A delivery company is starting a pilot service that takes groceries and parcels from shops to front doors over city sidewalks. It needs a sidewalk delivery robot: a four-wheeled, battery-driven vehicle with a locked cargo bay, which drives itself at walking pace while an operator watches from afar.

The customer opens the bay with a code, often with one hand full, and other people must still get past. A bystander or the operator must be able to stop the robot, and no single electrical fault may defeat that stop. It must not drive with the bay open or the charging cord plugged in. The company's mechanics have hand tools and no lift; they change batteries and reach the electronics between trips.

This is a middle-priced machine: reliability comes before the last saving, but nothing is for show. The maker is a general engineering firm that machines, fabricates and assembles. Its regular suppliers cast, forge, mould, extrude, print, press, coat and make circuit boards.

| Target | Value |
|---|---|
| Yearly volume | 30 |
| Payload | 25 kg |
| Bay volume | at least 170 litres |
| Length, width, height (bay shut, wheels straight) | at most 1,300 x 700 x 1,350 mm |
| Empty mass | at most 130 kg |
| Level speed | at least 5.5 km/h |
| Running time, level cruising | 4 h |
| Electrical system | 24 V, 520 W with the drive at its rating |
| Slope, fully loaded | 1 in 12 |
| Turning radius at the middle of the rear axle | at most 1.4 m |
| Ground clearance | at least 60 mm |
| Pavement lips at full speed | 10 mm |
| Weather | rain and spray, up to 35 °C |
| Charging | 120 V outlet, NEMA 5-15 cord |

The designer's answer:

**Design decisions**

1. **What the sidewalk asks.** I plan on 140 kg rolling: about 115 kg empty plus 25 kg of goods, or 1,373 N.
   - A 1 in 12 slope takes 114 N, and rolling about 27 N more. On a 140 mm wheel radius that is 20 N m at the axle.
   - For kerb blows I allow 5.6 kN on one front wheel, of which 3.6 kN acts upward and 4.3 kN backward.
   - For bumps I allow 3 g.

2. **Steered front wheels, not skid steering.** Four fixed wheels would save the steering. But at an 850 mm wheelbase, turning on the spot must overcome 0.7 x 1,373 N x 0.425 m = 408 N m of scrub. With wheels 258 mm from the centreline that takes 1,580 N of push, and the tyres grip with only 961 N. So the rear pair drives and the front pair steers.

3. **The bay above the wheels, the batteries below it.** Between the tyres there is only 432 mm of width, and the drive, steering and batteries need the room down there. The cargo floor therefore lies 460 mm up and the box takes 590 mm of width. Two 12 V, 45 Ah sealed lead batteries, 27 kg together, stand low between the axles. Lithium would be lighter but dearer, and the mass limit doesn't demand it. With a skirt off, each battery slides out sideways over a 10 mm lip, so nobody needs a lift.

4. **One motor for both rear wheels.** A bought scooter transaxle brings motor, 25:1 gearing, differential and spring-applied brake in one unit. Two hub motors would need two controllers.
   - Torque: 1.27 N m x 25 x 0.88 = 28 N m, against the 20 needed.
   - Speed: 3,000 / 25 = 120 rpm, or 1.76 m/s.
   - The price is an open differential: if one rear wheel lifts, both drive and brake are lost.

5. **A front axle that rocks.** That is why the front beam pivots by 3.8° either way, which lets each wheel rise or fall 17 mm. A rigid axle would lift a wheel on uneven paving. Past that travel a rear wheel can still lift, and the robot could roll off down a slope. Each rear wheel must get its own spring-applied brake, of more than 114 N x 0.14 m = 16 N m, at some cost in money and current; room for it beside the hub has still to be found. The beam is S355 tube, 40 x 40 x 3, on a 16 mm pin of 42CrMo4. I estimate 295 MPa in the beam and 600 in the pin under the kerb blow, still to be tested. Rubber buffers 125 mm from the pivot end its travel.

6. **Steering that survives a kerb.** Turning the loaded front wheels at standstill, with half the weight on them and a 58 mm kingpin offset, takes 0.7 x 687 N x 0.058 m = 28 N m at the kingpins, or 25 N m at the steering shaft.
   - A 7 N m gearmotor through 20 and 80 teeth gives 7 x 4 x 0.93 = 26 N m, and 45 N m at peak.
   - A rigid drive would feel the kerb: 4.3 kN x 58 mm x 81/90 / 4 = 56 N m at a 7 N m motor. A torque limiter slips at 50 N m, which holds the motor to 12.5 N m and, with the wheels straight, the tie rod to 50 / 0.081 = 617 N.
   - The encoder reads the shaft itself, above the limiter, so the angle is still known after a slip.

7. **A frame that narrows at the front.** At full lock a front tyre reaches in to about 130 mm from the centreline. The rails, with inner faces at 157.5 mm, must stop behind it. Two spine tubes at 45 mm carry on between the wheels. The steering base laps the front cross tube by 32 mm, so the spine tubes' butt welds don't carry the front axle alone. Rails, uprights and most cross tubes are S355, 25 x 25 x 2.

8. **A door that opens over a busy pavement.** A side-hung door as long as the box would swing 820 mm into the walkway. A lid in the roof would mean lifting goods over an edge 960 mm up. I join the left wall, the chamfer and most of the roof into one gull wing.
   - It sweeps only about 150 mm outside the box, and goods pass over an edge about 580 mm up, or 620 at the latch. Open, it stands about 1,410 mm high.
   - Two 80 N gas springs act 71 mm from the hinge when it is open (11 N m) and 17.5 mm when shut, where the compressed gas gives about 100 N each (3.5 N m). It stays open by itself and doesn't fly up when unlocked, but the customer must lift it through roughly the first third.
   - A motor latch pulls it onto its seals.

9. **Sheet body on rubber.** The box is 2 mm 5052 sheet on a 6063 frame, on six rubber mounts that spare the electronics inside it. A moulded shell would need tools that 30 a year can't repay. The mains inlet rides with the body, 160 mm right of the middle. Nearer the middle, over the vent's bracket, a 50 mm step could knock the two together and damage live parts. Here it has more than 40 mm free below it, and the console meets the brake lever after 18. If all the payload sits on one floor bearer, it sees 250 N x 580 mm / 4 / 1,308 mm³ = 28 MPa, or 83 at 3 g.

10. **Seeing over itself.** The lidar's window starts 1,105 mm up, above the LTE and Wi-Fi antennas and the action camera. Cameras, four sonars and two ground sensors cover what lies close. The computer stands in a column ahead of the box, behind a hatch. Its fan moves 35 m³ of filtered air an hour, which the column's 48 W warm by about 4 K.

11. **A stop with two ways to work.** The button, the door switch and the radio receiver each open two contacts into a safety relay. One output feeds the drive contactor. The other feeds the brake and the controller's enable input, through a contact that mains power opens. With a dead outlet it stays closed, so the inlet has a sprung lid with a magnet on it. Any cord holds the lid open, and a reed switch behind the inlet's bracket then opens the same circuit. Cables from the console to the column run under the floor, power on the left and signals on the right, through sealing grommets.

**Making 30 a year without tools of their own**

- Chassis: sawn tube and laser-cut plate, MIG-welded. Steering base, hanger holes and kingpin holes are finished after welding, because welds pull.
- Body: laser-cut sheet bent to an inside radius equal to its thickness, with reliefs where flanges meet; the outer panels are powder coated.
- Pins, shafts, bushings' seats and gears: turned, milled, reamed and hobbed.
- Fenders, turret, cowl and camera housings: PA12 printed from powder, which allows curved shells and bosses with no mould.
- Gaskets and liners: cut foam.
- Bought: transaxle, wheels, bearings, gearmotor, limiter, batteries, controllers, sensors, hinge, gas springs, latch, seals and fasteners.

**Assembly, from the wheels up**

1. Weld the frames; finish the chassis bores, then coat the chassis.
2. Bolt in the transaxle; fit the rear wheels.
3. Hang the beam and knuckles, then build the steering; fit the front wheels and fenders.
4. Add controllers, charger, battery tray and vent plate.
5. On a bench, build floor, latch, hood with door, console and sensor column.
6. Lower the body, with its rubber mounts, onto the chassis; fit their nuts, join the two plugs and connect the mains lead to the charger.
7. Slide in the batteries, strap and connect them, fit the skirts, and try the stop with the wheels raised.

For service, the column opens at its hatch and the console at its switch panels. With a skirt off, the charger and steering controller are reached from the side; whether the drive controller comes out past the rear wheel must be tried.

**Check against the brief**

- Volume of 30: met; no piece we make needs a mould or die of its own.
- Payload: to be tested. The bearer holds by the sum above, 83 MPa where 6063-T6 yields at 170; the steel frame is estimated at 200 MPa at 3 g, of S355's 355.
- Bay: met, 0.80 x 0.55 x 0.48 m less the chamfers, or about 200 litres against 170.
- Size: met, 1,162 x 626 x 1,183 mm within 1,300 x 700 x 1,350; the corner cameras' pods are the widest point.
- Mass: first estimated at 100 kg, but the pieces add up to nearer 115. Both are under 130, but without the wheel brakes and scanner; to be weighed with them.
- Speed: met, 6.3 km/h against 5.5.
- Running time: to be tested. Cruising at an estimated 165 W uses 27.5 Ah of about 38 available. The other 10.5 Ah leave the wheel brakes and the scanner less than 10.5 x 24 / 4 = 63 W. With the drive at its rating the batteries last 38 x 24 / 590 = 1.5 hours at best.
- 24 V, 520 W: missed. The motor gives 1.27 N m x 314 rad/s = 399 W at its shaft, so at a brushed motor's usual 80% it draws 500. The other devices' 88 W make nearly 590, or 25 A through a 60 A breaker. The controller must cap the motor's draw near 430 W, which leaves 24 N m at the axle; the draw of the wheel brakes and the scanner has still to be added.
- Slope: met for driving with both rear wheels down, 28 N m against 20, or 24 with the motor's draw capped; missed for holding with a rear wheel lifted, which needs the wheel brakes and then a test.
- Turning: met, 850 / tan 40° + 200 = 1,213 mm by the inner wheel; the outer one's 29.6° gives 1,296, against 1,400.
- Clearance: met, 76 mm against 60, under the steering shaft's end.
- Lips: to be tested. The brake lever has 18 mm of room under the sprung console.
- Rain, heat, single-fault stop and the door's and cord's lockouts: to be tested.
- Operator's stop: not shown from afar. The stop's 900 MHz radio has a limited range, still to be measured; beyond it, a stop sent over LTE, or the link's loss, must open both relay channels, by a device not in the model yet.
- Opening one-handed: met, about (11 - 3.5) / 0.5 = 15 N at the door's pull. The door's display takes the code; its program has still to be written.
- Charging: met by a flanged NEMA 5-15 inlet.
- Price: not costed.

Trade-offs I accept: steps over 20 mm must be taken slowly, or a skirt can brush its fender.

One I don't accept:

- There is no bumper, so the front tyres depend on the range sensors. They can miss a child's foot, and a bumper would feel it too late: on the rear tyres' 480 N of grip the robot needs at least 0.5 x 140 x 1.76² / 480 = 0.45 m to stop, and the length limit leaves 138 mm. An outdoor safety scanner at shin height must see the leg and trip the safety relay in time. Until then this need is missed: the scanner's place ahead of the steered tyres and the field that it watches have to be worked out, and the stop tested.

**Not yet safe among people**

The model that follows lacks the wheel brakes, the scanner and the device for the operator's stop from afar. All three hold up its release.

design.py (build123d, millimetres) builds the pieces and their assembly, and ends with product, the parts list, where each made piece names the folder of its shop programs. Its other words: bodies: what moves as one, the first standing still; joins: how the copies of a body hold; joints: a tree, each at 0 in the pose drawn; stops: copies that meet at the end of a range; loops: pins that close a linkage; couples: gears, screws, belts and cables; rolls: how it runs on the floor; cables: drawn only; order: each copy with the way it comes from, and how far; show: about six seconds of the product at work; along: threaded on before the wire is fixed; carries: the load of its use; yearly: how many are made in a year; spec: the ratings, loads, sizes and flows of such a product; drives: what moves each axis; tools: tool points with their payload; tolerances: datums, sizes and fits that matter, by piece. Part 1 of 6:

FILE: design.py
"""Sidewalk delivery robot: a sheet-aluminium cargo box with a gull-wing door on a four-wheeled scooter chassis.

x to the robot's right, y forward, z up; the datum lies on the floor under the middle of the rear axle.
Body panels are drawn from that datum, all other pieces from an origin of their own."""

import math
from functools import cache

from build123d import *


SIDES = (-1, 1)
UP, DOWN, AHEAD, BACK, RIGHT, LEFT = (0, 0, 1), (0, 0, -1), (0, 1, 0), (0, -1, 0), (1, 0, 0), (-1, 0, 0)
CLEAR = {3: 3.4, 4: 4.5, 5: 5.5, 6: 6.6, 8: 9}
PITCH = {3: 0.5, 4: 0.7, 5: 0.8, 6: 1, 8: 1.25, 10: 1.5, 12: 1.75, 16: 2}
CLINCH = {3: (4.2, 6.3, 1.5), 4: (5.4, 7.9, 2), 5: (6.4, 8.7, 2), 6: (8.7, 11, 4)}  # shank, body, height
RIVET_NUT_D, STANDOFF_D = 7, {3: 4.2, 4: 7.1}
SHEET, PLATE, THIN_PLATE = 2, 6, 3
BEND = 2 * SHEET  # outside radius
EDGE_BREAK = 0.3  # laser-cut metal is deburred by so much; its edges are drawn square
SIDE = Plane.YZ  # sketches in y and z, drawn out toward +x
END = Plane.XZ  # sketches in x and z, drawn out toward -y

# Wheels and fenders
AXLE_Z, WHEELBASE, WHEEL_X = 140, 850, 258
TYRE_HALF, BEAD_R, TREAD_BLOCKS, SPOKES, RIM_BOLT_R = 42, 80, 24, 5, 69
AXLE_D, KEY_W, KEY_L, REAR_HUB, FRONT_HUB = 17, 5, 32, (-32, 18), 24
HUB_BEARING, SHAFT_BEARING, AXLE_BEARING, BEARING_CORNER = (20, 42, 12, 27), (15, 35, 11, 21.4), (17, 35, 10, 22.8), 0.6  # 6004, 6202, 6003
PRESS, HEAVY_WASHER = 0.02, (10.5, 25, 0, 4)  # interference of the outer rings; DIN 7349
WASHER_T = 1.6
LARGE_WASHER = (6.4, 18, 0, WASHER_T)  # ISO 7093
POST_WASHER = (6.4, 17, 0, 3)  # DIN 7349
FENDER_R, FENDER_WALL, FENDER_INNER = 162, 3, -51
STAY_Y, STAY_W, STAY_T, STAY_HOLE_Z = 62, 20, 5, 252
STAY_X = WHEEL_X + FENDER_INNER - STAY_T

# Chassis: S355 tube, which a 3 g bump with full load stresses to 200 MPa
TUBE, TUBE_WALL, TUBE_CORNER, TUBE_VENT = 25, 2, 1.5, 4  # the corners' radius in walls
RAIL_X, RAIL_Z, RAIL_REAR = 170, 100, -97
CROSS_Y = (-80, 205, 440, 605)
MOUNT_Y, MOUNT_X, MOUNT_Z, MOUNT_H = CROSS_Y[1:], 205, 409, 20
SPINE_X, SPINE_END, FRONT_CROSS_W = 45, 915, 40
RAIL_TOP, RAIL_END = RAIL_Z + TUBE / 2, CROSS_Y[-1] + TUBE / 2
PAD_TOP = RAIL_TOP + PLATE
AXLE_BOLT_X, AXLE_BOLT_Y, FOOT_T = 194, 36, 10
OUTRIGGER_Z, OUTRIGGER_END, BUFFER_H = 140, 286, 8

# Transaxle, from the middle of the rear axle
MOTOR_AT, COUNTER_AT, MOTOR_R, BRAKE_R = (-15, 75), (20.7, 47.7), 48, 42
CASE_X = (-150, -135, -112, -62)  # bosses, cover, joint face, motor face
MOTOR_END, BRAKE_END, AXLE_END, AXLE_BLOCK_TOP = 100, 148, 204, 25
BRAKE_LEVER_TOP = 198  # above the axle, clear of the console as the body rocks on its mounts
STAGE = 5  # two spur stages
READ_GAP, RING_W, RING_OUT = 0.5, 6, 6  # the wheel encoders' heads read 2 mm poles across 0.1 to 1 mm
RING_D = 2 * (AXLE_BLOCK_TOP - READ_GAP)

# Front axle and steering
KINGPIN_X, PIN_D, BUSH_D, BUSH_L, BUSH_FLANGE, BUSH_RIM = 200, 12, 16, 15, 2, 3
KNUCKLE_H, KNUCKLE_HALF, KNUCKLE_BACK, KNUCKLE_NOSE, STUB_SPIGOT, STUB_DEPTH, STUB_COLLAR_D = 48, 18, 14, 22, 18, 9, 26
EAR, EAR_GAP, PIN_HEAD, THREAD_L = 8, 52.8, (18, 5), 18
YOKE_W, YOKE_BACK, YOKE_WEB, YOKE_NOSE, YOKE_TAPER, YOKE_FILLET = 50, 35, 10, 16, 20, 3
# A kerb blow of 5.6 kN on one wheel stresses the beam to 295 MPa, its pin to 600, the pin's bushes to 65 and the stub axle to 170.
# From a 50 mm step 3.6 kN of it act upward, which stresses the yoke to 180 MPa and the kingpin to 360.
BEAM_W, BEAM_WALL, BEAM_VENT_X, ROCK = 40, 3, 75, 3.8
BOSS_D, BOSS_L, BEAM_PIN_D, BEAM_BUSH_D, BEAM_BUSH_L = 28, 84, 16, 20, 20
HANGER_T, HANGER_GAP, BEAM_PIN_HEAD, BEAM_THREAD_L = 8, BOSS_L + 2 * BUSH_FLANGE + 0.4, (24, 6), 20
# A lifted front wheel puts 1.1 kN, or 1 MPa, on one bump stop.
BUMPER_X, BUMPER, BUMPER_STUD, BUMPER_WASHER, STOP_BAR = 125, (40, 20), 12, (11, 34, 0, 3), (10, 56, 42)  # bar: thickness, widths at middle and ends
ARM_L, ARM_Z, PITMAN_L, PITMAN_HALF, STEER, LOCK = 90, 116.5, 81, 14, 40, 42  # the shaft's range, and the knuckle's angle at its stop
BALL_W, BALL_SPACER, ROD_END_L, ROD_THREAD, ROD_IN = 12, 5, 36, 26, 12
SHAFT_Y = WHEELBASE - ARM_L - PITMAN_L
BALL_Z = ARM_Z + PLATE + BALL_SPACER + BALL_W / 2
PITMAN_Z = BALL_Z + BALL_W / 2 + BALL_SPACER
TIE_L = KINGPIN_X - PITMAN_HALF - 2 * (ROD_END_L - ROD_IN)
HOUSING_Z, HOUSING_D, HOUSING_FLANGE, HOUSING_PCD = (94, 134), 45, (72, 8), 58
# The pitman arm is screwed to the shaft's flange before the dowel's hole is drilled and reamed through both; they stay a pair.
SHAFT_FLANGE, PITMAN_BORE, PITMAN_PCD, DOWEL_D = (45, 11), 20, 31, 5
MODULE, WHEEL_TEETH, PINION_TEETH, GEAR_W, GEAR_WEB, GEAR_RECESS, BACKLASH = 1.5, 80, 20, 12, 7, 104, 0.1
PINION_W, PINION_HUB, PINION_BORE, PINION_KEY = 15, (26, 9), 12, 4
# The gear drives the shaft through a torque limiter that slips at 50 N m, just over the drive's peak. A kerb blow thus puts 620 N in
# the tie rod, 145 MPa in the teeth and 12.5 N m on the gear motor. It swings the wheel until the arm's heel meets the yoke, which
# takes 8 kN and stresses the arm to 210 MPa. The encoder reads the shaft itself, so the steering finds its angle again.
LIMITER_D, LIMITER_L, LIMITER_PILOT, LIMITER_PCD, LIMITER_HUB, LIMITER_BORE, LIMITER_KEY = 65, 40, (47, 5), 56, 30, 18, (6, 28)
GEAR_Z = PITMAN_Z + PLATE + SHAFT_FLANGE[1] - 1
LIMITER_Z = GEAR_Z + GEAR_W - LIMITER_PILOT[1]
SHAFT_TOP = LIMITER_Z + LIMITER_L + 10
PINION_Y = SHAFT_Y - MODULE * (WHEEL_TEETH + PINION_TEETH) / 2
MOTOR_PLATE_Z, GEARMOTOR_PCD, GEARMOTOR_PILOT = 184, 46, 35
ENCODER_SCREW, ENCODER_H, ENCODER_PILOT, MAGNET, MAGNET_GAP = 18, 22, 20, (6, 3), 1.5
HOLDER_D, HOLDER_SPIGOT = 12, (8, 9)  # the brass holder keeps the magnet 10 mm from all steel
BELL_D, BELL_H, BELL_WALL, BELL_FLANGE, BELL_PCD, BELL_SPIGOT = 72, 42, 2, (90, 4), 82, 3  # the encoder's housing, over the limiter
ENCODER_Z = MOTOR_PLATE_Z + PLATE + BELL_H
MAGNET_TOP = ENCODER_Z - MAGNET_GAP
BASE_LAP = 32  # the steering base laps the front cross tube, and so backs the spine tubes' butt welds
POSTS, CHASSIS_EARTH = [(s * 73, y) for s in SIDES for y in (-48, 14)], (-73, -18)
# The posts stand in holes reamed after welding. One locates the motor plate in a bore and one in a slot; the others have play.
POST_STEPS, POST_SPIGOT, POST_TAP, POST_PLAY = (18, 15, 12), 5, 16, 0.3
LOCATING_POST, SLOTTED_POST = POSTS[1::2]
GEAR_CASE_Z, GEAR_CASE_WALL, GEAR_CASE_R, GEAR_CASE_RIM, GEAR_SUMP, GEAR_SEAL = 152, 3, (63.5, 30), 7, (19, 7), (55, 5)
GASKET, GASKET_FREE = 1, 1.5  # foam gaskets, squeezed and free

# Batteries (the 45 Ah block, 197 x 165 x 170, each size within 2 mm) and equipment plates
BATTERY, BATTERY_PLAY, TERMINAL, COVER_H = (165, 197, 170), 2, (52, 72, 6), 20
BATTERY_X = (BATTERY[0] + BATTERY_PLAY) / 2
BATTERY_Y, BATTERY_Z = (CROSS_Y[1] + CROSS_Y[2]) / 2, RAIL_TOP + SHEET
STRAP_W, STRAP_T, TRAY_LIP, STOP_SCREW_X, STOP_HALF, STOP_H = 25, 1.2, 12, 125, 145, 25
PLATE_HALF, PLATE_SCREW_Y, PLATE_WINDOW, REAR_PLATE_Y, FRONT_PLATE_Y, PLATE_EARTH_X = 182, 38, 56, 134, 515, -158

# Cargo box and door
HALF, ROOF, CHAMFER, REAR_Y, FRONT_Y, FLOOR_Z = 295, 960, 90, -67, 753, 460
INSIDE, BOX_Y = HALF - SHEET, (REAR_Y + FRONT_Y) / 2
LEDGE_Z, JAMB_X, LINTEL_Z, JAMB_CHAMFER, FLANGE = 570, -272, 940, 78, 22
DOOR_X, DOOR_TOP, DOOR_BOTTOM, DOOR_FLANGE, DOOR_TOE, DOOR_OPEN = -297, 962, 576, 17, 20, 95
HINGE_X, HINGE_Z, HINGE_HALF, HINGE_FOOT, HINGE_SCREW_Z = 121, 961, 4, 942, 949
HINGE_LEAF, HINGE_SCREWS, HINGE_PITCH = 3, 7, 120
HINGE_PLAY = 0.75  # the middle screw locates each leaf; the others shift so far either way in slots
HINGE_SEAT_Z, HINGE_TOE, SEAT_SCREW_X = 937, 104, 112  # the fixed leaf stands on a lip of the side wall
WALL_FOOT_X, NOTCH = 250, (44, 478)
PULL, PULL_Z, DISPLAY, DISPLAY_DEPTH = (120, 30), 681, (120, 92), 14
STRIKER, CLAW_PIVOT, STRIKER_HALF, STRIKER_D, CLAW_OPEN, LATCH_H = (-268, 594), (-249, 574), 20, 9, 45, 66
STRIKER_SET, DOOR_SWITCH_Y = 2, 420  # the striker is set 2 mm either way in its slots
LATCH_STUD_Z, LATCH_STUD_Y, LATCH_EAR = LEDGE_Z - 30, (20, 52), 5  # flush studs for the latch and its guard
GUARD_X, GUARD_TOP, GUARD_HALF, GUARD_WALL, GUARD_FINGER = (-250, -204), 621, 43, 3, 28
# Two 80 N gas springs hold the open door with 11 N m against the 3 of its weight. Shut they give 3.5 against 11, so
# that it stays down when unlocked; it balances near 32 degrees.
SPRING_EYE, SPRING_FOOT, SPRING_PITCH, ANCHOR_H, EYE_W, EYE_PIN = (44.5, 937), (-172, 812), 25, 31, 15, 16
SPRING_INSET = SHEET + ANCHOR_H + WASHER_T + EYE_W / 2
# The shut door squeezes the jambs' 10 mm bulbs to 7, the ledge's 9 mm bulb to 6, and the hinge's 3 mm tape to 2.
# That takes 40 N at the striker.
LINER, BULB_H, BULB_W, TRIM_WEB, TRIM_DEPTH, SEAL_WALL, SEAL_BITE, SEAL_BUTT = 10, 7, 11, 1.5, 8, 1.5, 1, 0.4
SEAL_INSET = FLANGE - SHEET / 2
DOOR_SPAN = (FRONT_Y - REAR_Y - BULB_W) / 2 - SEAL_INSET + SEAL_BUTT  # half the length between the jambs' seals
REAR_PORT, FRONT_PORT, LATCH_PORT = (0, 888), (225, 825), (-255, 385)  # cable ways
POWER_PORT_Z, SIGNAL_PORT_Z, DOOR_PORT_Z, COLUMN_PORT_Y, APRON_Y = 414, 418, 445, 824, 889  # in the bulkhead and the column's floor
POWER_BORES, SIGNAL_BORES = ((-3.5, 2, 4), (3.5, 2, 4), (0, -4, 4)), ((-3, 0, 4), (3, 0, 4))  # of the sealing grommets: x, y, diameter

# Body frame
SILL_Z, SILL_WALL, SILL_Y = 432, 3, (-58, 881)
MOUNT_REACH = 27  # from a rubber mount to its bearer's middle: just room for a socket on the nut
BEARER_Y = (-20, *(y + MOUNT_REACH for y in MOUNT_Y), SILL_Y[1] - TUBE / 2)
FLOOR_SCREW_X, POST_X, POST_TOP, POST_SCREW_Z, SILL_SCREW_Z = 225, 255, 830, (560, 800), 446
CHEEK_SCREW_Y, SKIRT_SCREW_Y, MOUNT_TAB_T = (-46, 55, 158), (200, 420, 690, 820), 6

# Console: x across, and mm down its face
CONSOLE_TILT, CONSOLE_Z, CONSOLE_CREASE, CONSOLE_END = 16, 356, 369, 176
CONSOLE_LIP, BULKHEAD_Y, CONSOLE_DRAIN = (170, 24), 172, (275, -76)
CONSOLE_TOE = REAR_Y - (FLOOR_Z - CONSOLE_CREASE) * math.tan(math.radians(CONSOLE_TILT))
PANEL_X, PANEL_ROW, PANEL_HALF, PANEL_WINDOW = (2, 286), 47, 43, (256, 60, 145)  # window: size and middle
PANEL_SCREWS = [(10.5, 0), (278, 0), *((x, s * 36) for x in (82, 207) for s in SIDES)]
LOOP_X, LOOP_SPAN, LOOP_D, LOOP_H, LOOP_R = (-267, -23, 23, 130, 208, 267), 46, 8, 32, 13
KEY_X, BREAKER_X, METER_X, TOGGLE_X, BUTTON_X, STOP_X, AERIAL_X = -234, -167, -68, 58, 93, 169, 237
METER_GASKET, METER_GROOVE = (52, 55, 1), (56.6, 0.8)  # under the meter's bezel
LAMPS, BREAKER_SCREW, BREAKER_DEPTH, BREAKER_STUD = ((149, -22), (189, -22)), 28.5, 30, (11, 42)
INLET, INLET_Y, INLET_DEPTH = (160, 313), -80, 36  # clear of the vent's bracket and the brake lever as the body rocks on its mounts
INLET_FLANGE, INLET_BODY, INLET_WELL, INLET_SCREW, INLET_LID = 63.5, 43.7, 39.5, 26.6, 6  # NEMA 5-15 flanged inlet, pattern 5278; front of its lid
CORD_GRIP, CORD_PORT, BODY_EARTH, MAINS_WAY_Y, LUG = 16, (250, 75), (101, -10), 95, (18, 1, 5)  # lug: length, thickness, barrel
PLUG_X, PLUG_Y, PLUG_D, PLUG_L = (-20, 45), 135, 30, 38
BOARD, BOARD_AT, BOARD_LIFT = (120, 80, 1.6), (170, 105), 10
BOARD_HOLES = [(x, s * y) for x, y in ((-55, 35), (0, 22), (55, 35)) for s in SIDES]
BOARD_PORTS = {  # the middle of each connector
    **{name: (x, -32) for name, x in (("contactor", -43), ("inertial unit", -29), ("mode switch", -15), ("start button", -2), ("brake lamp", 10), ("ready lamp", 21),
        ("stop loop", 38))},
    **{name: (x, 32) for name, x in (("chassis", -32), ("supply", -9), ("latch", 5), ("computer", 21), ("sonars", 38))},
    "cord switch": (45, 0),
}

# Vent plate: x across, and mm up its face from the top edge; the rows count down
VENT_TOP, VENT_TILT, VENT, VENT_TAB = (-124, 289), 22, (254, 127), (-90, -36, 36)
GRILLE_X, GRILLE_ROW, GRILLE_HOLE, GRILLE_STEP, GRILLE_RINGS = 65, 62, 5, 8, (1, 3, 12, 18, 24, 30, 36)  # holes in each ring, from the middle
VENT_SCREW, VENT_SWITCH = (43, -38), (-72, 16)
FAN, FAN_ROW, FAN_HOLES, FAN_LIFT, FAN_GUARD, VENT_DEPTH, VENT_BOLT = 120, 65, 105, 12, 1.6, 72, (14, -28)

# Skirts and sensor column
COLUMN_Y, SHOULDER_Z, KNEE_Z, NOSE = 883, ROOF - CHAMFER, 500, (922, 350)
SKIRT_Z, SKIRT_TIP, REAR_ARCH, FRONT_ARCH, COLUMN_SCREW_Z = 117, (-88, 337), 150, 190, (540, 690, 835)
DECK_Z, DECK_NOSE, VISOR_X, POD_X, POD_Y = 955, 905, 198, (200, 286), (808, 878)
DECK_TOP = DECK_Z + PLATE
DECK_POSTS = [(s * x, y) for s in SIDES for x, y in ((287, 801), (170, 780), (182, 864))]
POD_SCREWS, POD_EYE, POD_AIM = ((212, 866), (274, 820)), (262, 848, 922), (0.82, 0.48, -0.3)
LIDAR_Y, TURRET, TURRET_SHOULDER, TURRET_TOP, TURRET_SCREW = 840, (138, 130), 1022, 1086, (57, 32)
ARCH = ((49, 0), (49, 58), (24, 83))
ARCH_PLAY = 0.6  # the liner is bonded under the crown; polyurethane adhesive fills this gap beside and under its legs
LIDAR_D, LIDAR_LAYERS, LIDAR_PINS, CAP_H, PUCK_TAIL = 103, (19, 38, 15), 88.9, 28, 32
HEAD_PORT_Y, HEAD_PORT_D, LIDAR_PORT, POD_PORT = 815, 44, -32, (840, 900)  # cable ways
DECK_BORES = ((8, -9, 4), (0, -2, 5), (-6, -11, 3))  # of the sealing grommets: x, y, diameter
SHOULDER_BORES = (*DECK_BORES, (0, 12, 4), (-8, 9, 3), (8, 9, 3), (-12, 3, 3), (12, 3, 3), (-12, -5, 3))
SHOULDER_FLANGE, COLUMN_TIE = 24, (50, 857)
SONARS, SONAR_D = ((-175, 610), (-60, 552), (60, 552), (175, 610)), 22
GROUND_SENSOR, GROUND_TILT = (118, 570), 50  # they watch the pavement from the tyres to 1.5 m ahead
HATCH_Z, HATCH_OPENING, HATCH_LAP = 661, (400, 270), 16
STEREO_Z, STEREO_BASE, STEREO_DEPTH = 900, 120, 28
TRAY, TRAY_Z, TRAY_GAP = (340, 250), 640, 10
# The column has side walls of its own; what runs in behind the skirts drains outside them, over the floor's edge.
COLUMN_SIDE_X, COLUMN_SIDE_T, COLUMN_SIDE_SCREW_Z, SIDE_GAP = POST_X + TUBE / 2, 1, (520, 770), 0.5
COLUMN_FOAM, COLUMN_BITE = 6, 1.8  # its seals' thickness and squeeze
# A fan draws 35 m3 of filtered air an hour in under a cowl, blows it on the computer's fins and out through the floor. The column's
# 48 W warm it by 4 K, 7 in the sun; on a 35 C day the computer's case stays under 60 C.
INTAKE, COWL, COWL_WALL, FILTER = (55, 680), (140, 150, 45), 2, (126, 10)
EXIT, EXIT_HOLE, EXIT_FLANGE = (80, 802), 92, (106, 8)
FRONT_ANTENNAS, SHORT_ANTENNA, ANTENNA_HOLE, ACTION_CAMERA = (226, 832), (-123, 860), 16.2, (130, 835)

# Rear camera and antennas
REAR_ANTENNAS, ANTENNA_PLATE_Z, ANTENNA_PLATE_HALF = (118, -142), 958, 160
CAMERA_HALF, CAMERA_FACE_Y, CAMERA_SCREW_X, CAMERA_SCREW_Z, PLATE_SCREW_X = 42, -103, (-33, 0, 33), 928, (-30, -15, 0, 15, 30)
CAMERA_NECK, CAMERA_BROW, CAMERA_CHIN, COAX_PORT = (-97, 921, 912), (-152, 866), (-125, 836), (-88, 885)  # neck: y, top, foot

# Bought boxes: length, width, height, and the x and y of their middle on the plate that carries them
UNITS = {
    "Drive controller": (150, 80, 42, (0, 0)),
    "Charger": (170, 90, 52, (-60, 0)),
    "Steering controller": (90, 60, 28, (95, 0)),
    "Fuse box": (96, 56, 34, (-190, 45)),
    "Safety relay": (90, 56, 26, (40, 62)),
    "Contactor": (56, 44, 40, (-85, 45)),
    "Inertial unit": (44, 36, 16, (0, 5)),
    "Radio stop": (64, 36, 22, (225, 20)),
    "Converter": (70, 56, 30, (-245, 130), (-167, 130), (-89, 130)),
    "Computer": (190, 150, 62, (-55, -35)),
    "Router": (100, 80, 32, (105, -60)),
    "Satellite receiver": (76, 54, 22, (105, 50)),
    "Lidar interface": (64, 34, 52, (0, 868)),
}
SOCKET_INSET, SOCKETS = 9, {  # along one edge of each box
    "Drive controller": (-55, -20, 5, 17, 45, 62),
    "Charger": (-70, -30, 20, -50, -79, 60),
    "Steering controller": (-30, -10, 18, 33),
    "Fuse box": (-34, -27, -20, -13, -5, 3, 12, 21, 31, -41),
    "Safety relay": (-32, -16, 0, 16, 32, -24),
    "Contactor": (-16, 0, 16),
    "Inertial unit": (0,),
    "Radio stop": (-20, 18, 0),
    "Converter": (-20, 15),
    "Computer": (-84, -48, -30, 24, 36, 48, 60, 72, 84, -66),
    "Router": (-38, -26, -14, -2, 10, 22, 30, 38),
    "Satellite receiver": (-5, 26),
    "Lidar interface": (-12, 2, 14),
}
CLIP_W, CLIP_WALL, CLIP_DEPTHS, RAIL_CLIP_Z, FLOOR_CLIP_X, WALL_CLIP_Z = 20, 1.5, (12, 29), 340, 237, 849


def at(point, z=UP, x=None):
    """A place whose z axis points along z."""
    return Location(Plane(origin=point, x_dir=x, z_dir=z))


def polar(r, degrees, about=(0, 0)):
    return about[0] + r * math.cos(math.radians(degrees)), about[1] + r * math.sin(math.radians(degrees))


def ring(d, count, start=0):
    return [polar(d / 2, start + 360 * k / count) for k in range(count)]


def corners(x, y):
    return [(s * x, t * y) for s in SIDES for t in SIDES]


def both(points):
    """A half outline on the +x side, completed by its mirror image."""
    return [*points, *((-p[0], *p[1:]) for p in reversed(points) if p[0])]


def outline(points, plane=Plane.XY):
    """A sketch through points; a third number rounds that corner."""
    runs = []
    for before, here, after in zip([points[-1], *points], points, [*points[1:], points[0]]):
        p = Vector(*here[:2])
        if len(here) == 2:
            runs.append([p])
            continue
        a, b = (Vector(*before[:2]) - p).normalized(), (Vector(*after[:2]) - p).normalized()
        half = math.radians(a.get_angle(b)) / 2
        reach = here[2] / math.tan(half)
        runs.append([p + a * reach, p + (a + b).normalized() * (here[2] / math.sin(half) - here[2]), p + b * reach])
    with BuildSketch(plane) as sketch:
        with BuildLine():
            for run, following in zip(runs, [*runs[1:], runs[0]]):
                if len(run) == 3:
                    ThreePointArc(*run)
                if (following[0] - run[-1]).length > 1e-6:
                    Line(run[-1], following[0])
        make_face()
    return sketch.sketch


def beside(points, d):
    """The line that runs d to the left of points."""
    ways = [(Vector(*b) - Vector(*a)).normalized() for a, b in zip(points, points[1:])]
    lefts = [Vector(-w.Y, w.X) for w in (ways[0], *ways, ways[-1])]
    return [tuple(Vector(*p) + (a + b) * (d / (1 + a.dot(b))))[:2] for p, a, b in zip(points, lefts, lefts[1:])]


def strip(points, plane, t=SHEET):
    """The section of a bent sheet: points run along one face, the metal lies to their left, inside radius t."""
    near, far = list(points), beside(points, t)
    for k in range(1, len(points) - 1):
        a, b, c = (Vector(*p) for p in points[k - 1:k + 2])
        outside = (b - a).cross(c - b).Z > 0
        near[k], far[k] = (*near[k], 2 * t if outside else t), (*far[k], t if outside else 2 * t)
    return outline(near + far[::-1], plane)


def flange(a, b, out, inward, leg, lip=0, t=SHEET):
    """Bends a square flange onto the edge from a to b of a sheet's outer face; lip: how far its end is bent outward."""
    a, b, out = Vector(a), Vector(b), Vector(out).normalized()
    plane = Plane(origin=a, x_dir=out, z_dir=out.cross(Vector(inward)))
    end = [(2 * t, leg - t), (2 * t + lip, leg - t)] if lip else [(2 * t, leg)]
    extrude(strip([(-1, 0), (2 * t, 0), *end], plane, t), (b - a).length, dir=(b - a).normalized())


def turn(points, mode=Mode.ADD):
    """Revolves a half section (radius, z) about z."""
    revolve(outline(points, Plane.XZ), Axis.Z, mode=mode)


def rod(d, z0, z1, place=Location(), mode=Mode.ADD):
    with Locations(place * Pos(0, 0, (z0 + z1) / 2)):
        Cylinder(d / 2, abs(z1 - z0), mode=mode)


def block(x, y, z, mode=Mode.ADD):
    with Locations((sum(x) / 2, sum(y) / 2, sum(z) / 2)):
        Box(abs(x[1] - x[0]), abs(y[1] - y[0]), abs(z[1] - z[0]), mode=mode)


def holes(places, d, depth=12):
    """Holes that reach depth to either side of each place."""
    with Locations(*places):
        Hole(d / 2, depth)


def pad(w, h, r, plane=Plane.XY, centre=(0, 0)):
    return outline([(centre[0] + s * w / 2, centre[1] + t * h / 2, r) for s, t in ((-1, -1), (1, -1), (1, 1), (-1, 1))], plane)


def hexagon(across_flats, z):
    return outline(ring(across_flats / math.cos(math.pi / 6), 6), Plane.XY.offset(z))


def along_x(y=0, z=0):
    return at((0, y, z), RIGHT)


def leaning(y, z, tilt):
    """The frame of a rear face that leans back from its top edge: x across, y up the face, z out of it."""
    return at((0, y, z), (0, -math.cos(math.radians(tilt)), math.sin(math.radians(tilt))), RIGHT)


# ---------------------------------------------------------------- where every copy stands

FLIP = Rot(180, 0, 0)
AXLE = Pos(0, 0, AXLE_Z)
CONSOLE = leaning(REAR_Y, FLOOR_Z, CONSOLE_TILT)
PANEL = CONSOLE * Pos(0, -PANEL_ROW, GASKET + SHEET)
VENT_FACE = leaning(*VENT_TOP, VENT_TILT)
REAR_WHEELS = [at((s * WHEEL_X, 0, AXLE_Z), (s, 0, 0), UP) for s in SIDES]
FRONT_WHEELS = [Pos(0, WHEELBASE, 0) * p for p in REAR_WHEELS]
KINGPINS = [at((s * KINGPIN_X, WHEELBASE, AXLE_Z), UP, (s, 0, 0)) for s in SIDES]
BEAM_PIVOT = at((0, WHEELBASE, AXLE_Z), AHEAD, RIGHT)
SHAFT = Pos(0, SHAFT_Y, 0)
PINION = Pos(0, PINION_Y, 0)
MESHED = PINION * Rot(0, 0, 180 / PINION_TEETH)
BALLS = [at((s * x, WHEELBASE - ARM_L, BALL_Z), UP, (way * s, 0, 0)) for s in SIDES for x, way in ((PITMAN_HALF, 1), (KINGPIN_X, -1))]
REAR_PLATE, FRONT_PLATE = (Pos(0, y, RAIL_TOP + THIN_PLATE) for y in (REAR_PLATE_Y, FRONT_PLATE_Y))
TUB = Pos(0, 0, CONSOLE_Z + SHEET)
TRAY_FACE = at((0, FRONT_Y + TRAY_GAP + SHEET, TRAY_Z), AHEAD, LEFT)
HATCH_FACE = at((0, COLUMN_Y + GASKET + SHEET, HATCH_Z), AHEAD, LEFT)
HATCH_SCREWS = [(s * (HATCH_OPENING[0] + HATCH_LAP) / 2, t * (HATCH_OPENING[1] + HATCH_LAP) / 2) for s in (-1, 0, 1) for t in (-1, 0, 1) if s or t]
INTAKE_FACE = HATCH_FACE * Pos(-INTAKE[0], INTAKE[1] - HATCH_Z)
INTAKE_SCREWS = [INTAKE_FACE * Pos(x, y) for x, y in corners(FAN_HOLES / 2, FAN_HOLES / 2)]
DECK = Pos(0, 0, DECK_TOP)
CARRIERS = {  # each box: the face that it stands on, and that plate's thickness
    "Drive controller": (REAR_PLATE, THIN_PLATE),
    **dict.fromkeys(("Charger", "Steering controller"), (FRONT_PLATE, THIN_PLATE)),
    **dict.fromkeys(("Fuse box", "Safety relay", "Contactor", "Inertial unit", "Radio stop", "Converter"), (TUB, SHEET)),
    **dict.fromkeys(("Computer", "Router", "Satellite receiver"), (TRAY_FACE, SHEET)),
    "Lidar interface": (DECK, PLATE),
}
DOOR_SLOPE = (DOOR_TOP - SHOULDER_Z - 1) / 2
DISPLAY_FACE = at((DOOR_X + DOOR_SLOPE, BOX_Y, DOOR_TOP - DOOR_SLOPE), (-1, 0, 1), BACK)
PULL_FACE = at((DOOR_X, BOX_Y, PULL_Z), LEFT, BACK)
HINGE_ROW = [BOX_Y + (k - HINGE_SCREWS // 2) * HINGE_PITCH for k in range(HINGE_SCREWS)]
SPRING_Y = (REAR_Y + SPRING_INSET, FRONT_Y - SPRING_INSET)
SPRING_WAY = (Vector(SPRING_EYE[0], 0, SPRING_EYE[1]) - Vector(SPRING_FOOT[0], 0, SPRING_FOOT[1])).normalized()
SPRING_L = math.dist(SPRING_EYE, SPRING_FOOT)
EYE_OPEN = polar(math.dist(SPRING_EYE, (HINGE_X, HINGE_Z)), math.degrees(math.atan2(SPRING_EYE[1] - HINGE_Z, SPRING_EYE[0] - HINGE_X)) - DOOR_OPEN, (HINGE_X, HINGE_Z))
SPRING_STROKE = math.dist(EYE_OPEN, SPRING_FOOT) - SPRING_L
EYE_SEAT = EYE_W / 2 + WASHER_T
SPRING_BRACKETS = [at((SPRING_EYE[0], y - s * EYE_SEAT, DOOR_TOP - SHEET), UP, (-s, 0, 0)) for s, y in zip(SIDES, SPRING_Y)]
SPRING_ANCHORS = [at((SPRING_FOOT[0], y + s * EYE_SEAT, SPRING_FOOT[1]), (0, -s, 0), RIGHT) for s, y in zip(SIDES, SPRING_Y)]
SPRING_SEATS = [*SPRING_ANCHORS, *(at((SPRING_EYE[0], y - s * EYE_SEAT, SPRING_EYE[1]), (0, s, 0)) for s, y in zip(SIDES, SPRING_Y))]
STRIKER_EAR = at((STRIKER[0], BOX_Y - STRIKER_HALF - SHEET, STRIKER[1]), BACK)
TERMINALS = [Pos(s * (BATTERY_X + TERMINAL[0]), BATTERY_Y + t * TERMINAL[1], BATTERY_Z + BATTERY[2]) for s, t in ((1, -1), (1, 1), (-1, 1), (-1, -1))]  # plus to minus
EARTH_POINTS = [at((*BODY_EARTH, CONSOLE_Z), DOWN, RIGHT), FRONT_PLATE * at((PLATE_EARTH_X, 0, 0), UP, AHEAD),
    SHAFT * at((*CHASSIS_EARTH, PAD_TOP), UP, LEFT)]
STAY_FOOT = Pos(0, CROSS_Y[0] - TUBE / 2, RAIL_Z)
LENS_WAY = Vector(0, CAMERA_CHIN[1] - CAMERA_BROW[1], CAMERA_BROW[0] - CAMERA_CHIN[0]).normalized()
LENS = at((0, *((a + b) / 2 for a, b in zip(CAMERA_BROW, CAMERA_CHIN))), LENS_WAY, RIGHT)
POD_LENSES = [at((s * POD_EYE[0], *POD_EYE[1:]), (s * POD_AIM[0], *POD_AIM[1:])) * Pos(0, 0, 50) for s in SIDES]
LIDAR = Pos(0, LIDAR_Y, TURRET_TOP)
CAP_Z = sum(LIDAR_LAYERS[:2])
FANS = [VENT_FACE * Pos(s * GRILLE_X, -FAN_ROW, -FAN_LIFT) for s in SIDES]
INLET_FACE = at((INLET[0], INLET_Y, INLET[1]), BACK, RIGHT)
ANTENNAS = [*(Pos(s * REAR_ANTENNAS[0], REAR_ANTENNAS[1], ANTENNA_PLATE_Z + PLATE) for s in SIDES),
    *(DECK * Pos(s * FRONT_ANTENNAS[0], FRONT_ANTENNAS[1]) for s in SIDES), DECK * Pos(*SHORT_ANTENNA)]
BUSH_SEATS = [Pos(0, 0, KNUCKLE_H / 2), FLIP * Pos(0, 0, KNUCKLE_H / 2)]


def behind(places, depth):
    """The places of nuts that lie depth behind these screw heads."""
    return [p * Pos(0, 0, -depth) * FLIP for p in places]


def sunk(places, depth):
    return [p * Pos(0, 0, -depth) for p in places]


def unit_screws(carrier):
    return [carrier * Pos(x + s * (UNITS[name][0] / 2 - 10), y, -t) * FLIP for name, (face, t) in CARRIERS.items() if face is carrier for x, y in UNITS[name][3:]
        for s in SIDES]


P = {  # chassis
    "Rail": [Pos(s * RAIL_X, 0, RAIL_Z) for s in SIDES],
    "Rear cross tube": [Pos(0, CROSS_Y[0], RAIL_Z)],
    "Front cross tube": [Pos(0, RAIL_END - FRONT_CROSS_W / 2, RAIL_Z)],
    "Battery bearer": [Pos(0, CROSS_Y[k], RAIL_Z) for k in (1, 2)],
    "Spine tube": [Pos(s * SPINE_X, RAIL_END, RAIL_Z) for s in SIDES],
    "Upright": [Pos(s * RAIL_X, y, RAIL_TOP) for s in SIDES for y in MOUNT_Y],
    "Mount plate": [at((s * MOUNT_X, y, MOUNT_Z - PLATE), UP, (s, 0, 0)) for s in SIDES for y in MOUNT_Y],
    "Outrigger": [at((s * (RAIL_X + TUBE / 2), MOUNT_Y[1], OUTRIGGER_Z), (s, 0, 0), UP) for s in SIDES],
    "Skirt buffer": [at((s * OUTRIGGER_END, MOUNT_Y[1], OUTRIGGER_Z), (s, 0, 0), UP) for s in SIDES],
    "Axle pad": [at((s * RAIL_X, 0, RAIL_TOP), UP, (s, 0, 0)) for s in SIDES],
    "Rear fender stay": [at((s * STAY_X, y, PAD_TOP), (s, 0, 0), (0, s, 0)) for s in SIDES for y in (-STAY_Y, STAY_Y)],
    "Hanger": [at((0, WHEELBASE + s * HANGER_GAP / 2, AXLE_Z), (0, s, 0), (-s, 0, 0)) for s in SIDES],
    "Steering base": [SHAFT * Pos(0, 0, RAIL_TOP)],
    "Stop bar": [Pos(0, WHEELBASE, RAIL_TOP - TUBE)],
    "Bump stop washer": [Pos(s * BUMPER_X, WHEELBASE, RAIL_TOP - TUBE) for s in SIDES],
    "Bump stop": [Pos(s * BUMPER_X, WHEELBASE, RAIL_TOP - TUBE + BUMPER_WASHER[3]) for s in SIDES],
    # rear drive
    **{name: [AXLE] for name in ("Gearcase", "Gearcase cover", "Left axle tube", "Right axle tube", "Motor stator", "Motor rotor", "Motor brake", "Countershaft",
        "Differential", "Left half shaft", "Right half shaft")},
    "Axle bearing": [at((s * (AXLE_END - 17), 0, AXLE_Z), (s, 0, 0)) for s in SIDES],
    "Axle seal": [at((s * (AXLE_END - 7), 0, AXLE_Z), (s, 0, 0)) for s in SIDES],
    "Axle bolt": [Pos(x, y, PAD_TOP + FOOT_T) for x, y in corners(AXLE_BOLT_X, AXLE_BOLT_Y)],
    "Encoder ring": [at((s * (AXLE_END + RING_OUT), 0, AXLE_Z), (s, 0, 0)) for s in SIDES],
    "Encoder head": [at((s * AXLE_END, 0, AXLE_Z + AXLE_BLOCK_TOP), UP, (s, 0, 0)) for s in SIDES],
    "Encoder screw": [Pos(x, y, AXLE_Z + AXLE_BLOCK_TOP + 4) for x, y in corners(AXLE_END - 28, 14)],
    "Wheel key": [p * Pos(AXLE_D / 2 - 0.5, 0, sum(REAR_HUB) / 2) for p in REAR_WHEELS],
    "Rear rim": REAR_WHEELS,
    "Rear tyre": REAR_WHEELS,
    "Rear wheel washer": sunk(REAR_WHEELS, -REAR_HUB[1]),
    "Rear wheel nut": sunk(REAR_WHEELS, -REAR_HUB[1] - 2.5),
    "Left fender": [Pos(-WHEEL_X, y, AXLE_Z) for y in (0, WHEELBASE)],
    "Right fender": [Pos(WHEEL_X, y, AXLE_Z) for y in (0, WHEELBASE)],
    "Fender screw": [at((s * STAY_X, y + t * STAY_Y, STAY_HOLE_Z), (-s, 0, 0)) for y in (0, WHEELBASE) for s in SIDES for t in SIDES],
    # front axle
    "Front beam": [Pos(0, WHEELBASE, AXLE_Z)],
    "Pivot boss": [BEAM_PIVOT],
    "Beam bush": [BEAM_PIVOT * side * Pos(0, 0, BOSS_L / 2) for side in (Location(), FLIP)],
    "Beam pin": sunk([BEAM_PIVOT], -HANGER_GAP / 2 - HANGER_T),
    "Beam washer": behind([BEAM_PIVOT], HANGER_GAP / 2 + HANGER_T),
    "Beam nut": behind([BEAM_PIVOT], HANGER_GAP / 2 + HANGER_T + 2.5),
    "Yoke": KINGPINS,
    "Knuckle": KINGPINS,
    "Stub axle": [at((s * (KINGPIN_X + KNUCKLE_NOSE), WHEELBASE, AXLE_Z), (s, 0, 0)) for s in SIDES],
    "Steering arm": [at((s * KINGPIN_X, WHEELBASE, ARM_Z + PLATE / 2), (0, 0, s), (s, 0, 0)) for s in SIDES],
    "Fender tab": [at((s * KINGPIN_X, WHEELBASE, ARM_Z + PLATE / 2), (0, 0, s), (s, 0, 0)) for s in SIDES],
    "Front fender stay": [at((s * STAY_X, WHEELBASE + y, ARM_Z + PLATE), (s, 0, 0), (0, s, 0)) for s in SIDES for y in (-STAY_Y, STAY_Y)],
    "Pivot bush": [p * seat for p in KINGPINS for seat in BUSH_SEATS],
    "Pivot pin": sunk(KINGPINS, -EAR_GAP / 2 - EAR),
    "Pivot washer": behind(KINGPINS, EAR_GAP / 2 + EAR),
    "Pivot nut": behind(KINGPINS, EAR_GAP / 2 + EAR + 2),
    "Front rim": FRONT_WHEELS,
    "Front tyre": FRONT_WHEELS,
    **dict.fromkeys(("Hub bearing inner ring", "Hub bearing outer ring"),
        [p * side * Pos(0, 0, FRONT_HUB - HUB_BEARING[2]) for p in FRONT_WHEELS for side in (FLIP, Location())]),
    "Hub spacer": sunk(FRONT_WHEELS, FRONT_HUB - HUB_BEARING[2]),
    "Front wheel washer": sunk(FRONT_WHEELS, -FRONT_HUB),
    "Front wheel nut": sunk(FRONT_WHEELS, -FRONT_HUB - HEAVY_WASHER[3]),
    # steering
    "Bearing housing": [SHAFT * Pos(0, 0, PAD_TOP)],
    "Housing screw": [SHAFT * Pos(x, y, PAD_TOP + HOUSING_FLANGE[1]) for x, y in ring(HOUSING_PCD, 4, 45)],
    **dict.fromkeys(("Shaft bearing inner ring", "Shaft bearing outer ring"),
        behind([SHAFT], -HOUSING_Z[0] - SHAFT_BEARING[2]) + sunk([SHAFT], SHAFT_BEARING[2] - HOUSING_Z[1])),
    "Shaft spacer": [SHAFT * Pos(0, 0, HOUSING_Z[0] + SHAFT_BEARING[2])],
    "Steering shaft": [SHAFT * Pos(0, 0, PITMAN_Z)],
    "Shaft washer": behind([SHAFT], -HOUSING_Z[0]),
    "Shaft nut": behind([SHAFT], HEAVY_WASHER[3] - HOUSING_Z[0]),
    "Pitman arm": [SHAFT * Pos(0, 0, PITMAN_Z)],
    "Steering gear": [SHAFT * Pos(0, 0, GEAR_Z)],
    "Pitman screw": [SHAFT * Pos(x, y, PITMAN_Z) * FLIP for x, y in ring(PITMAN_PCD, 4, 45)],
    "Pitman pin": [SHAFT * Pos(PITMAN_PCD / 2, 0, PITMAN_Z)],
    "Gear screw": [SHAFT * Pos(x, y, GEAR_Z + GEAR_W - GEAR_WEB) * FLIP for x, y in ring(LIMITER_PCD, 8)],
    **dict.fromkeys(("Limiter hub", "Limiter flange"), [SHAFT * Pos(0, 0, LIMITER_Z)]),
    "Limiter key": [SHAFT * Pos(LIMITER_BORE / 2 - 0.5, 0, LIMITER_Z + LIMITER_KEY[1] / 2 + 4)],
    "Limiter nut": [SHAFT * Pos(0, 0, LIMITER_Z + LIMITER_L)],
    "Magnet holder": [SHAFT * Pos(0, 0, SHAFT_TOP)],
    "Encoder magnet": [SHAFT * Pos(0, 0, MAGNET_TOP - MAGNET[1])],
    "Gear case": [SHAFT * Pos(0, 0, GEAR_CASE_Z)],
    "Gear case seal": behind([SHAFT], -GEAR_CASE_Z - 2 - GEAR_SEAL[1]),
    "Gear case gasket": [SHAFT * Pos(0, 0, MOTOR_PLATE_Z - GASKET)],
    "Rod end": BALLS,
    "Rod end ball": BALLS,
    "Tie rod": [p * at((ROD_END_L - ROD_IN, 0, 0), RIGHT, UP) for p in BALLS[::2]],
    "Tie rod nut": [p * at((ROD_END_L, 0, 0), RIGHT, AHEAD) for p in BALLS],
    "Ball spacer": [p * side * Pos(0, 0, BALL_W / 2) for p, side in zip(BALLS, (Location(), FLIP) * 2)],
    "Ball screw": [p * side * Pos(0, 0, BALL_W / 2) for p, side in zip(BALLS, (FLIP, Location()) * 2)],
    "Motor post": [SHAFT * Pos(x, y, PAD_TOP) for x, y in POSTS],
    "Motor plate": [SHAFT * Pos(0, 0, MOTOR_PLATE_Z)],
    "Motor post washer": [SHAFT * at((x, y, z), way) for z, way in ((RAIL_TOP, DOWN), (MOTOR_PLATE_Z + PLATE, UP)) for x, y in POSTS],
    "Steering gearmotor": [PINION * Pos(0, 0, MOTOR_PLATE_Z + PLATE)],
    "Steering gearmotor shaft": [MESHED * Pos(0, 0, MOTOR_PLATE_Z + PLATE)],
    "Gearmotor screw": [PINION * Pos(x, y, MOTOR_PLATE_Z) * FLIP for x, y in ring(GEARMOTOR_PCD, 4, 45)],
    "Pinion": [MESHED * Pos(0, 0, GEAR_Z + (GEAR_W - PINION_W) / 2)],
    "Pinion key": [MESHED * Pos(PINION_BORE / 2 - 0.5, 0, GEAR_Z + 1)],
    "Pinion set screw": [MESHED * at((PINION_BORE / 2 + 1.5 + 6, 0, GEAR_Z + (GEAR_W - PINION_W - PINION_HUB[1]) / 2), RIGHT)],
    "Encoder housing": [SHAFT * Pos(0, 0, MOTOR_PLATE_Z + PLATE)],
    "Encoder housing screw": [SHAFT * Pos(x, y, MOTOR_PLATE_Z + PLATE + BELL_FLANGE[1]) for x, y in ring(BELL_PCD, 4, 45)],
    "Steering encoder": [SHAFT * Pos(0, 0, ENCODER_Z)],
    "Steering encoder screw": [SHAFT * Pos(s * ENCODER_SCREW, 0, ENCODER_Z + 4) for s in SIDES],
    # supply
    "Battery tray": [Pos(0, BATTERY_Y, RAIL_TOP)],
    "Battery": [at((s * BATTERY_X, BATTERY_Y, BATTERY_Z), UP, (s, 0, 0)) for s in SIDES],
    "Battery fuse": TERMINALS[:1],
    "Battery terminal": TERMINALS[1:],
    "Battery strap": [Pos(s * BATTERY_X, BATTERY_Y, BATTERY_Z) for s in SIDES],
    "Battery stop": [at((0, BATTERY_Y + s * BATTERY[1] / 2, BATTERY_Z), UP, (s, 0, 0)) for s in SIDES],
    "Battery stop screw": [Pos(s * STOP_SCREW_X, y, BATTERY_Z + SHEET) for y in CROSS_Y[1:3] for s in SIDES],
    "Rear equipment plate": sunk([REAR_PLATE], THIN_PLATE),
    "Front equipment plate": sunk([FRONT_PLATE], THIN_PLATE),
    "Plate screw": [p * Pos(x, y) for p in (REAR_PLATE, FRONT_PLATE) for x, y in corners(RAIL_X, PLATE_SCREW_Y)],
    **{name: [CARRIERS[name][0] * Pos(x, y) for x, y in unit[3:]] for name, unit in UNITS.items()},
    "Earth lug": EARTH_POINTS,
    "Earth stud": sunk(EARTH_POINTS[:1], SHEET) + sunk(EARTH_POINTS[1:2], THIN_PLATE),
    "Earth nut": sunk(EARTH_POINTS[:2], -LUG[1]),
    "Earth screw": sunk(EARTH_POINTS[2:], -LUG[1]),
    "Rear unit screw": unit_screws(REAR_PLATE),
    "Front unit screw": unit_screws(FRONT_PLATE),
    "Console unit screw": unit_screws(TUB),
    "Tray unit screw": unit_screws(TRAY_FACE),
    "Deck unit screw": unit_screws(DECK),
    # vent plate
    **dict.fromkeys(("Vent plate", "Vent bracket"), [VENT_FACE]),
    "Vent bracket screw": [VENT_FACE * Pos(s * VENT_BOLT[0], VENT_BOLT[1], SHEET - VENT_DEPTH) for s in SIDES],
    "Vent screw": [VENT_FACE * Pos(s * VENT_SCREW[0], VENT_SCREW[1]) for s in SIDES],
    **dict.fromkeys(("Fan", "Fan rotor"), FANS),
    "Fan standoff": [p * Pos(x, y, FAN_LIFT) * FLIP for p in FANS for x, y in corners(FAN_HOLES / 2, FAN_HOLES / 2)],
    "Fan guard": behind(FANS, 25),
    "Fan screw": [p * Pos(x, y, -25 - FAN_GUARD - SHEET * (y < 0 and s * x < 0)) * FLIP  # the inner lower two also hold the stay
        for s, p in zip(SIDES, FANS) for x, y in corners(FAN_HOLES / 2, FAN_HOLES / 2)],
    "Vent stay": [STAY_FOOT],
    "Vent stay screw": [STAY_FOOT * at((0, -SHEET, 0), BACK)],
    "Fan switch": [VENT_FACE * Pos(*VENT_SWITCH)],
    # body frame
    "Rubber mount": [Pos(s * MOUNT_X, y, MOUNT_Z) for s in SIDES for y in MOUNT_Y],
    "Mount tab": [Pos(s * MOUNT_X, y, MOUNT_Z + MOUNT_H) for s in SIDES for y in MOUNT_Y],
    **{f"{side} sill": [Pos(s * INSIDE, 0, SILL_Z)] for side, s in zip(("Left", "Right"), SIDES)},
    "Floor bearer": [Pos(0, y, FLOOR_Z - TUBE / 2) for y in BEARER_Y[:-1]],
    "Front bearer": [Pos(0, BEARER_Y[-1], FLOOR_Z - TUBE / 2)],

    "Bulkhead": [Pos(0, BULKHEAD_Y + SHEET, FLOOR_Z)],
    "Column post": [Pos(s * POST_X, BEARER_Y[-1], FLOOR_Z) for s in SIDES],
    "Floor screw": [Pos(s * FLOOR_SCREW_X, y, FLOOR_Z + SHEET) for y in BEARER_Y[:-1] for s in SIDES],
    # cargo box
    **{name: [Location()] for name in ("Cargo floor", "Side wall", "Rear wall", "Front wall", "Door", "Console", "Front panel", "Left skirt", "Right skirt")},
    "Hood screw": [at((x, y, FLOOR_Z), DOWN) for x, y in (*((s * 150, y) for y in (REAR_Y + 13, FRONT_Y - 13) for s in SIDES),
        *((WALL_FOOT_X + 9, y) for y in (100, 343, 560)))],
    **dict.fromkeys(("Hinge leaf", "Hinge door leaf", "Hinge seal"), [Pos(HINGE_X, BOX_Y, HINGE_Z)]),
    "Hinge screw": [at((HINGE_X - HINGE_HALF - SHEET, y, HINGE_SCREW_Z), LEFT, AHEAD) for y in HINGE_ROW],
    "Hinge seat screw": [at((SEAT_SCREW_X, y, HINGE_SEAT_Z - SHEET), DOWN, AHEAD) for y in HINGE_ROW],
    "Spring bracket": SPRING_BRACKETS,
    "Spring bracket screw": [p * Pos((k - 1.5) * SPRING_PITCH, 17, SHEET) for p in SPRING_BRACKETS for k in range(4)],
    "Spring anchor": SPRING_ANCHORS,
    **dict.fromkeys(("Gas spring tube", "Gas spring rod"), [at((SPRING_FOOT[0], y, SPRING_FOOT[1]), SPRING_WAY, AHEAD) for y in SPRING_Y]),
    "Eye washer": SPRING_SEATS,
    "Eye screw": sunk(SPRING_SEATS, -WASHER_T - EYE_PIN),
    "Eye clinch nut": behind(SPRING_SEATS, THIN_PLATE),
    "Striker bracket": [Pos(DOOR_X + SHEET, BOX_Y, STRIKER[1])],
    "Striker sleeve": [at((STRIKER[0], BOX_Y, STRIKER[1]), BACK)],
    "Striker washer": [STRIKER_EAR, *behind([STRIKER_EAR], 2 * (STRIKER_HALF + SHEET))],
    "Striker screw": sunk([STRIKER_EAR], -WASHER_T),
    "Door switch": [at((DOOR_X + 14, DOOR_SWITCH_Y, LEDGE_Z - SHEET), DOWN, RIGHT)],
    "Door magnet": [Pos(DOOR_X + 12, DOOR_SWITCH_Y, DOOR_BOTTOM + SHEET)],
    **dict.fromkeys(("Latch", "Latch claw"), [Pos(CLAW_PIVOT[0], BOX_Y, CLAW_PIVOT[1])]),
    "Latch stud": [at((-HALF, BOX_Y + s * y, LATCH_STUD_Z), RIGHT) for y in LATCH_STUD_Y for s in SIDES],
    "Latch guard": [Pos(-INSIDE, BOX_Y, LATCH_STUD_Z)],
    "Door pull": [PULL_FACE],
    "Door display": [DISPLAY_FACE],
    "Lift pocket": [Pos(0, REAR_Y + SHEET, FLOOR_Z + SHEET)],
    "End seal": [Pos(0, y, 0) for y in (REAR_Y + SEAL_INSET, FRONT_Y - SEAL_INSET)],
    "Ledge seal": [Pos(DOOR_X + 14, BOX_Y, LEDGE_Z)],
    "Floor liner": [Pos(0, BOX_Y, FLOOR_Z + SHEET)],
    "Side liner": [at((INSIDE - LINER, BOX_Y, 0), RIGHT, AHEAD)],
    "Rear liner": [at((0, REAR_Y + SHEET + LINER, 0), BACK, RIGHT)],
    "Front liner": [at((0, FRONT_Y - SHEET, 0), BACK, RIGHT)],
    "Wall grommet": [at((REAR_PORT[0], REAR_Y, REAR_PORT[1]), BACK), at((FRONT_PORT[0], FRONT_Y, FRONT_PORT[1]), AHEAD), at((*LATCH_PORT, FLOOR_Z), DOWN),
        *(at((s * VISOR_X, *POD_PORT), (s, 0, 0)) for s in SIDES)],
    "Power grommet": [at((-FLOOR_CLIP_X, BULKHEAD_Y + SHEET, POWER_PORT_Z), AHEAD, RIGHT), Pos(-FLOOR_CLIP_X, COLUMN_PORT_Y, FLOOR_Z + SHEET)],
    "Signal grommet": [at((FLOOR_CLIP_X, BULKHEAD_Y + SHEET, SIGNAL_PORT_Z), AHEAD, RIGHT), at((LATCH_PORT[0], BULKHEAD_Y + SHEET, DOOR_PORT_Z), AHEAD, UP),
        Pos(FLOOR_CLIP_X, COLUMN_PORT_Y, FLOOR_Z + SHEET)],
    # console
    "Cheek": [at((x, 0, 0), RIGHT, AHEAD) for x in (-HALF, INSIDE)],
    "Cheek screw": [at((s * HALF, y, z), (s, 0, 0)) for s in SIDES for y,
        z in (*((y, SILL_SCREW_Z) for y in CHEEK_SCREW_Y), (-50, CONSOLE_Z + 14), (111, CONSOLE_Z + 14))],
    **dict.fromkeys(("Left switch panel", "Right switch panel"), sunk([PANEL], SHEET)),
    "Panel gasket": [PANEL * Rot(0, 0, angle) * Pos(0, 0, -SHEET - GASKET) for angle in (180, 0)],
    "Bulkhead seal": [Pos(0, CONSOLE_LIP[0], CONSOLE_Z + CONSOLE_LIP[1] - 8)],
    "Panel screw": [PANEL * Pos(s * x, y) for s in SIDES for x, y in PANEL_SCREWS],
    "Guard loop": [PANEL * Pos(x, 0) for x in LOOP_X],
    "Guard loop screw": [PANEL * Pos(x, s * LOOP_SPAN / 2, -SHEET) * FLIP for x in LOOP_X for s in SIDES],
    **{name: [PANEL * Pos(x, 0)] for name, x in (("Key switch", KEY_X), ("Breaker", BREAKER_X), ("Battery meter", METER_X), ("Mode switch", TOGGLE_X),
        ("Start button", BUTTON_X), ("Stop button", STOP_X), ("Radio aerial", AERIAL_X))},
    "Meter gasket": [PANEL * Pos(METER_X, 0, METER_GROOVE[1] - METER_GASKET[2])],
    "Breaker screw": [PANEL * Pos(BREAKER_X + s * BREAKER_SCREW, 0, 4) for s in SIDES],
    "Stud boot": [PANEL * Pos(BREAKER_X + s * BREAKER_STUD[0], 0, -BREAKER_DEPTH) * FLIP for s in SIDES],
    **{name: [PANEL * Pos(*lamp)] for name, lamp in zip(("Brake lamp", "Ready lamp"), LAMPS)},
    **{name: [at((x, PLUG_Y, CONSOLE_Z), DOWN)] for name, x in zip(("Power plug", "Signal plug"), PLUG_X)},
    "Interface board": [Pos(*BOARD_AT, CONSOLE_Z + BOARD_LIFT)],
    "Board standoff": [Pos(BOARD_AT[0] + x, BOARD_AT[1] + y, CONSOLE_Z) for x, y in BOARD_HOLES],
    **dict.fromkeys(("Inlet bracket", "Mains inlet"), [INLET_FACE]),
    "Inlet screw": [INLET_FACE * Pos(0, s * INLET_SCREW, 3) for s in SIDES],
    "Inlet bracket screw": [at((INLET[0] + s * 28, INLET_Y + 22, CONSOLE_Z - SHEET), DOWN) for s in SIDES],
    "Cord switch": [INLET_FACE * Pos(30, 10, -SHEET) * FLIP],  # 12 mm from its magnet while the lid is shut
    "Cord magnet": [INLET_FACE * Pos(9, 0, INLET_LID)],
    "Cord grommet": [at((*CORD_PORT, CONSOLE_Z), DOWN)],
    # rear camera
    "Camera housing": [Pos(0, REAR_Y, CAMERA_SCREW_Z)],
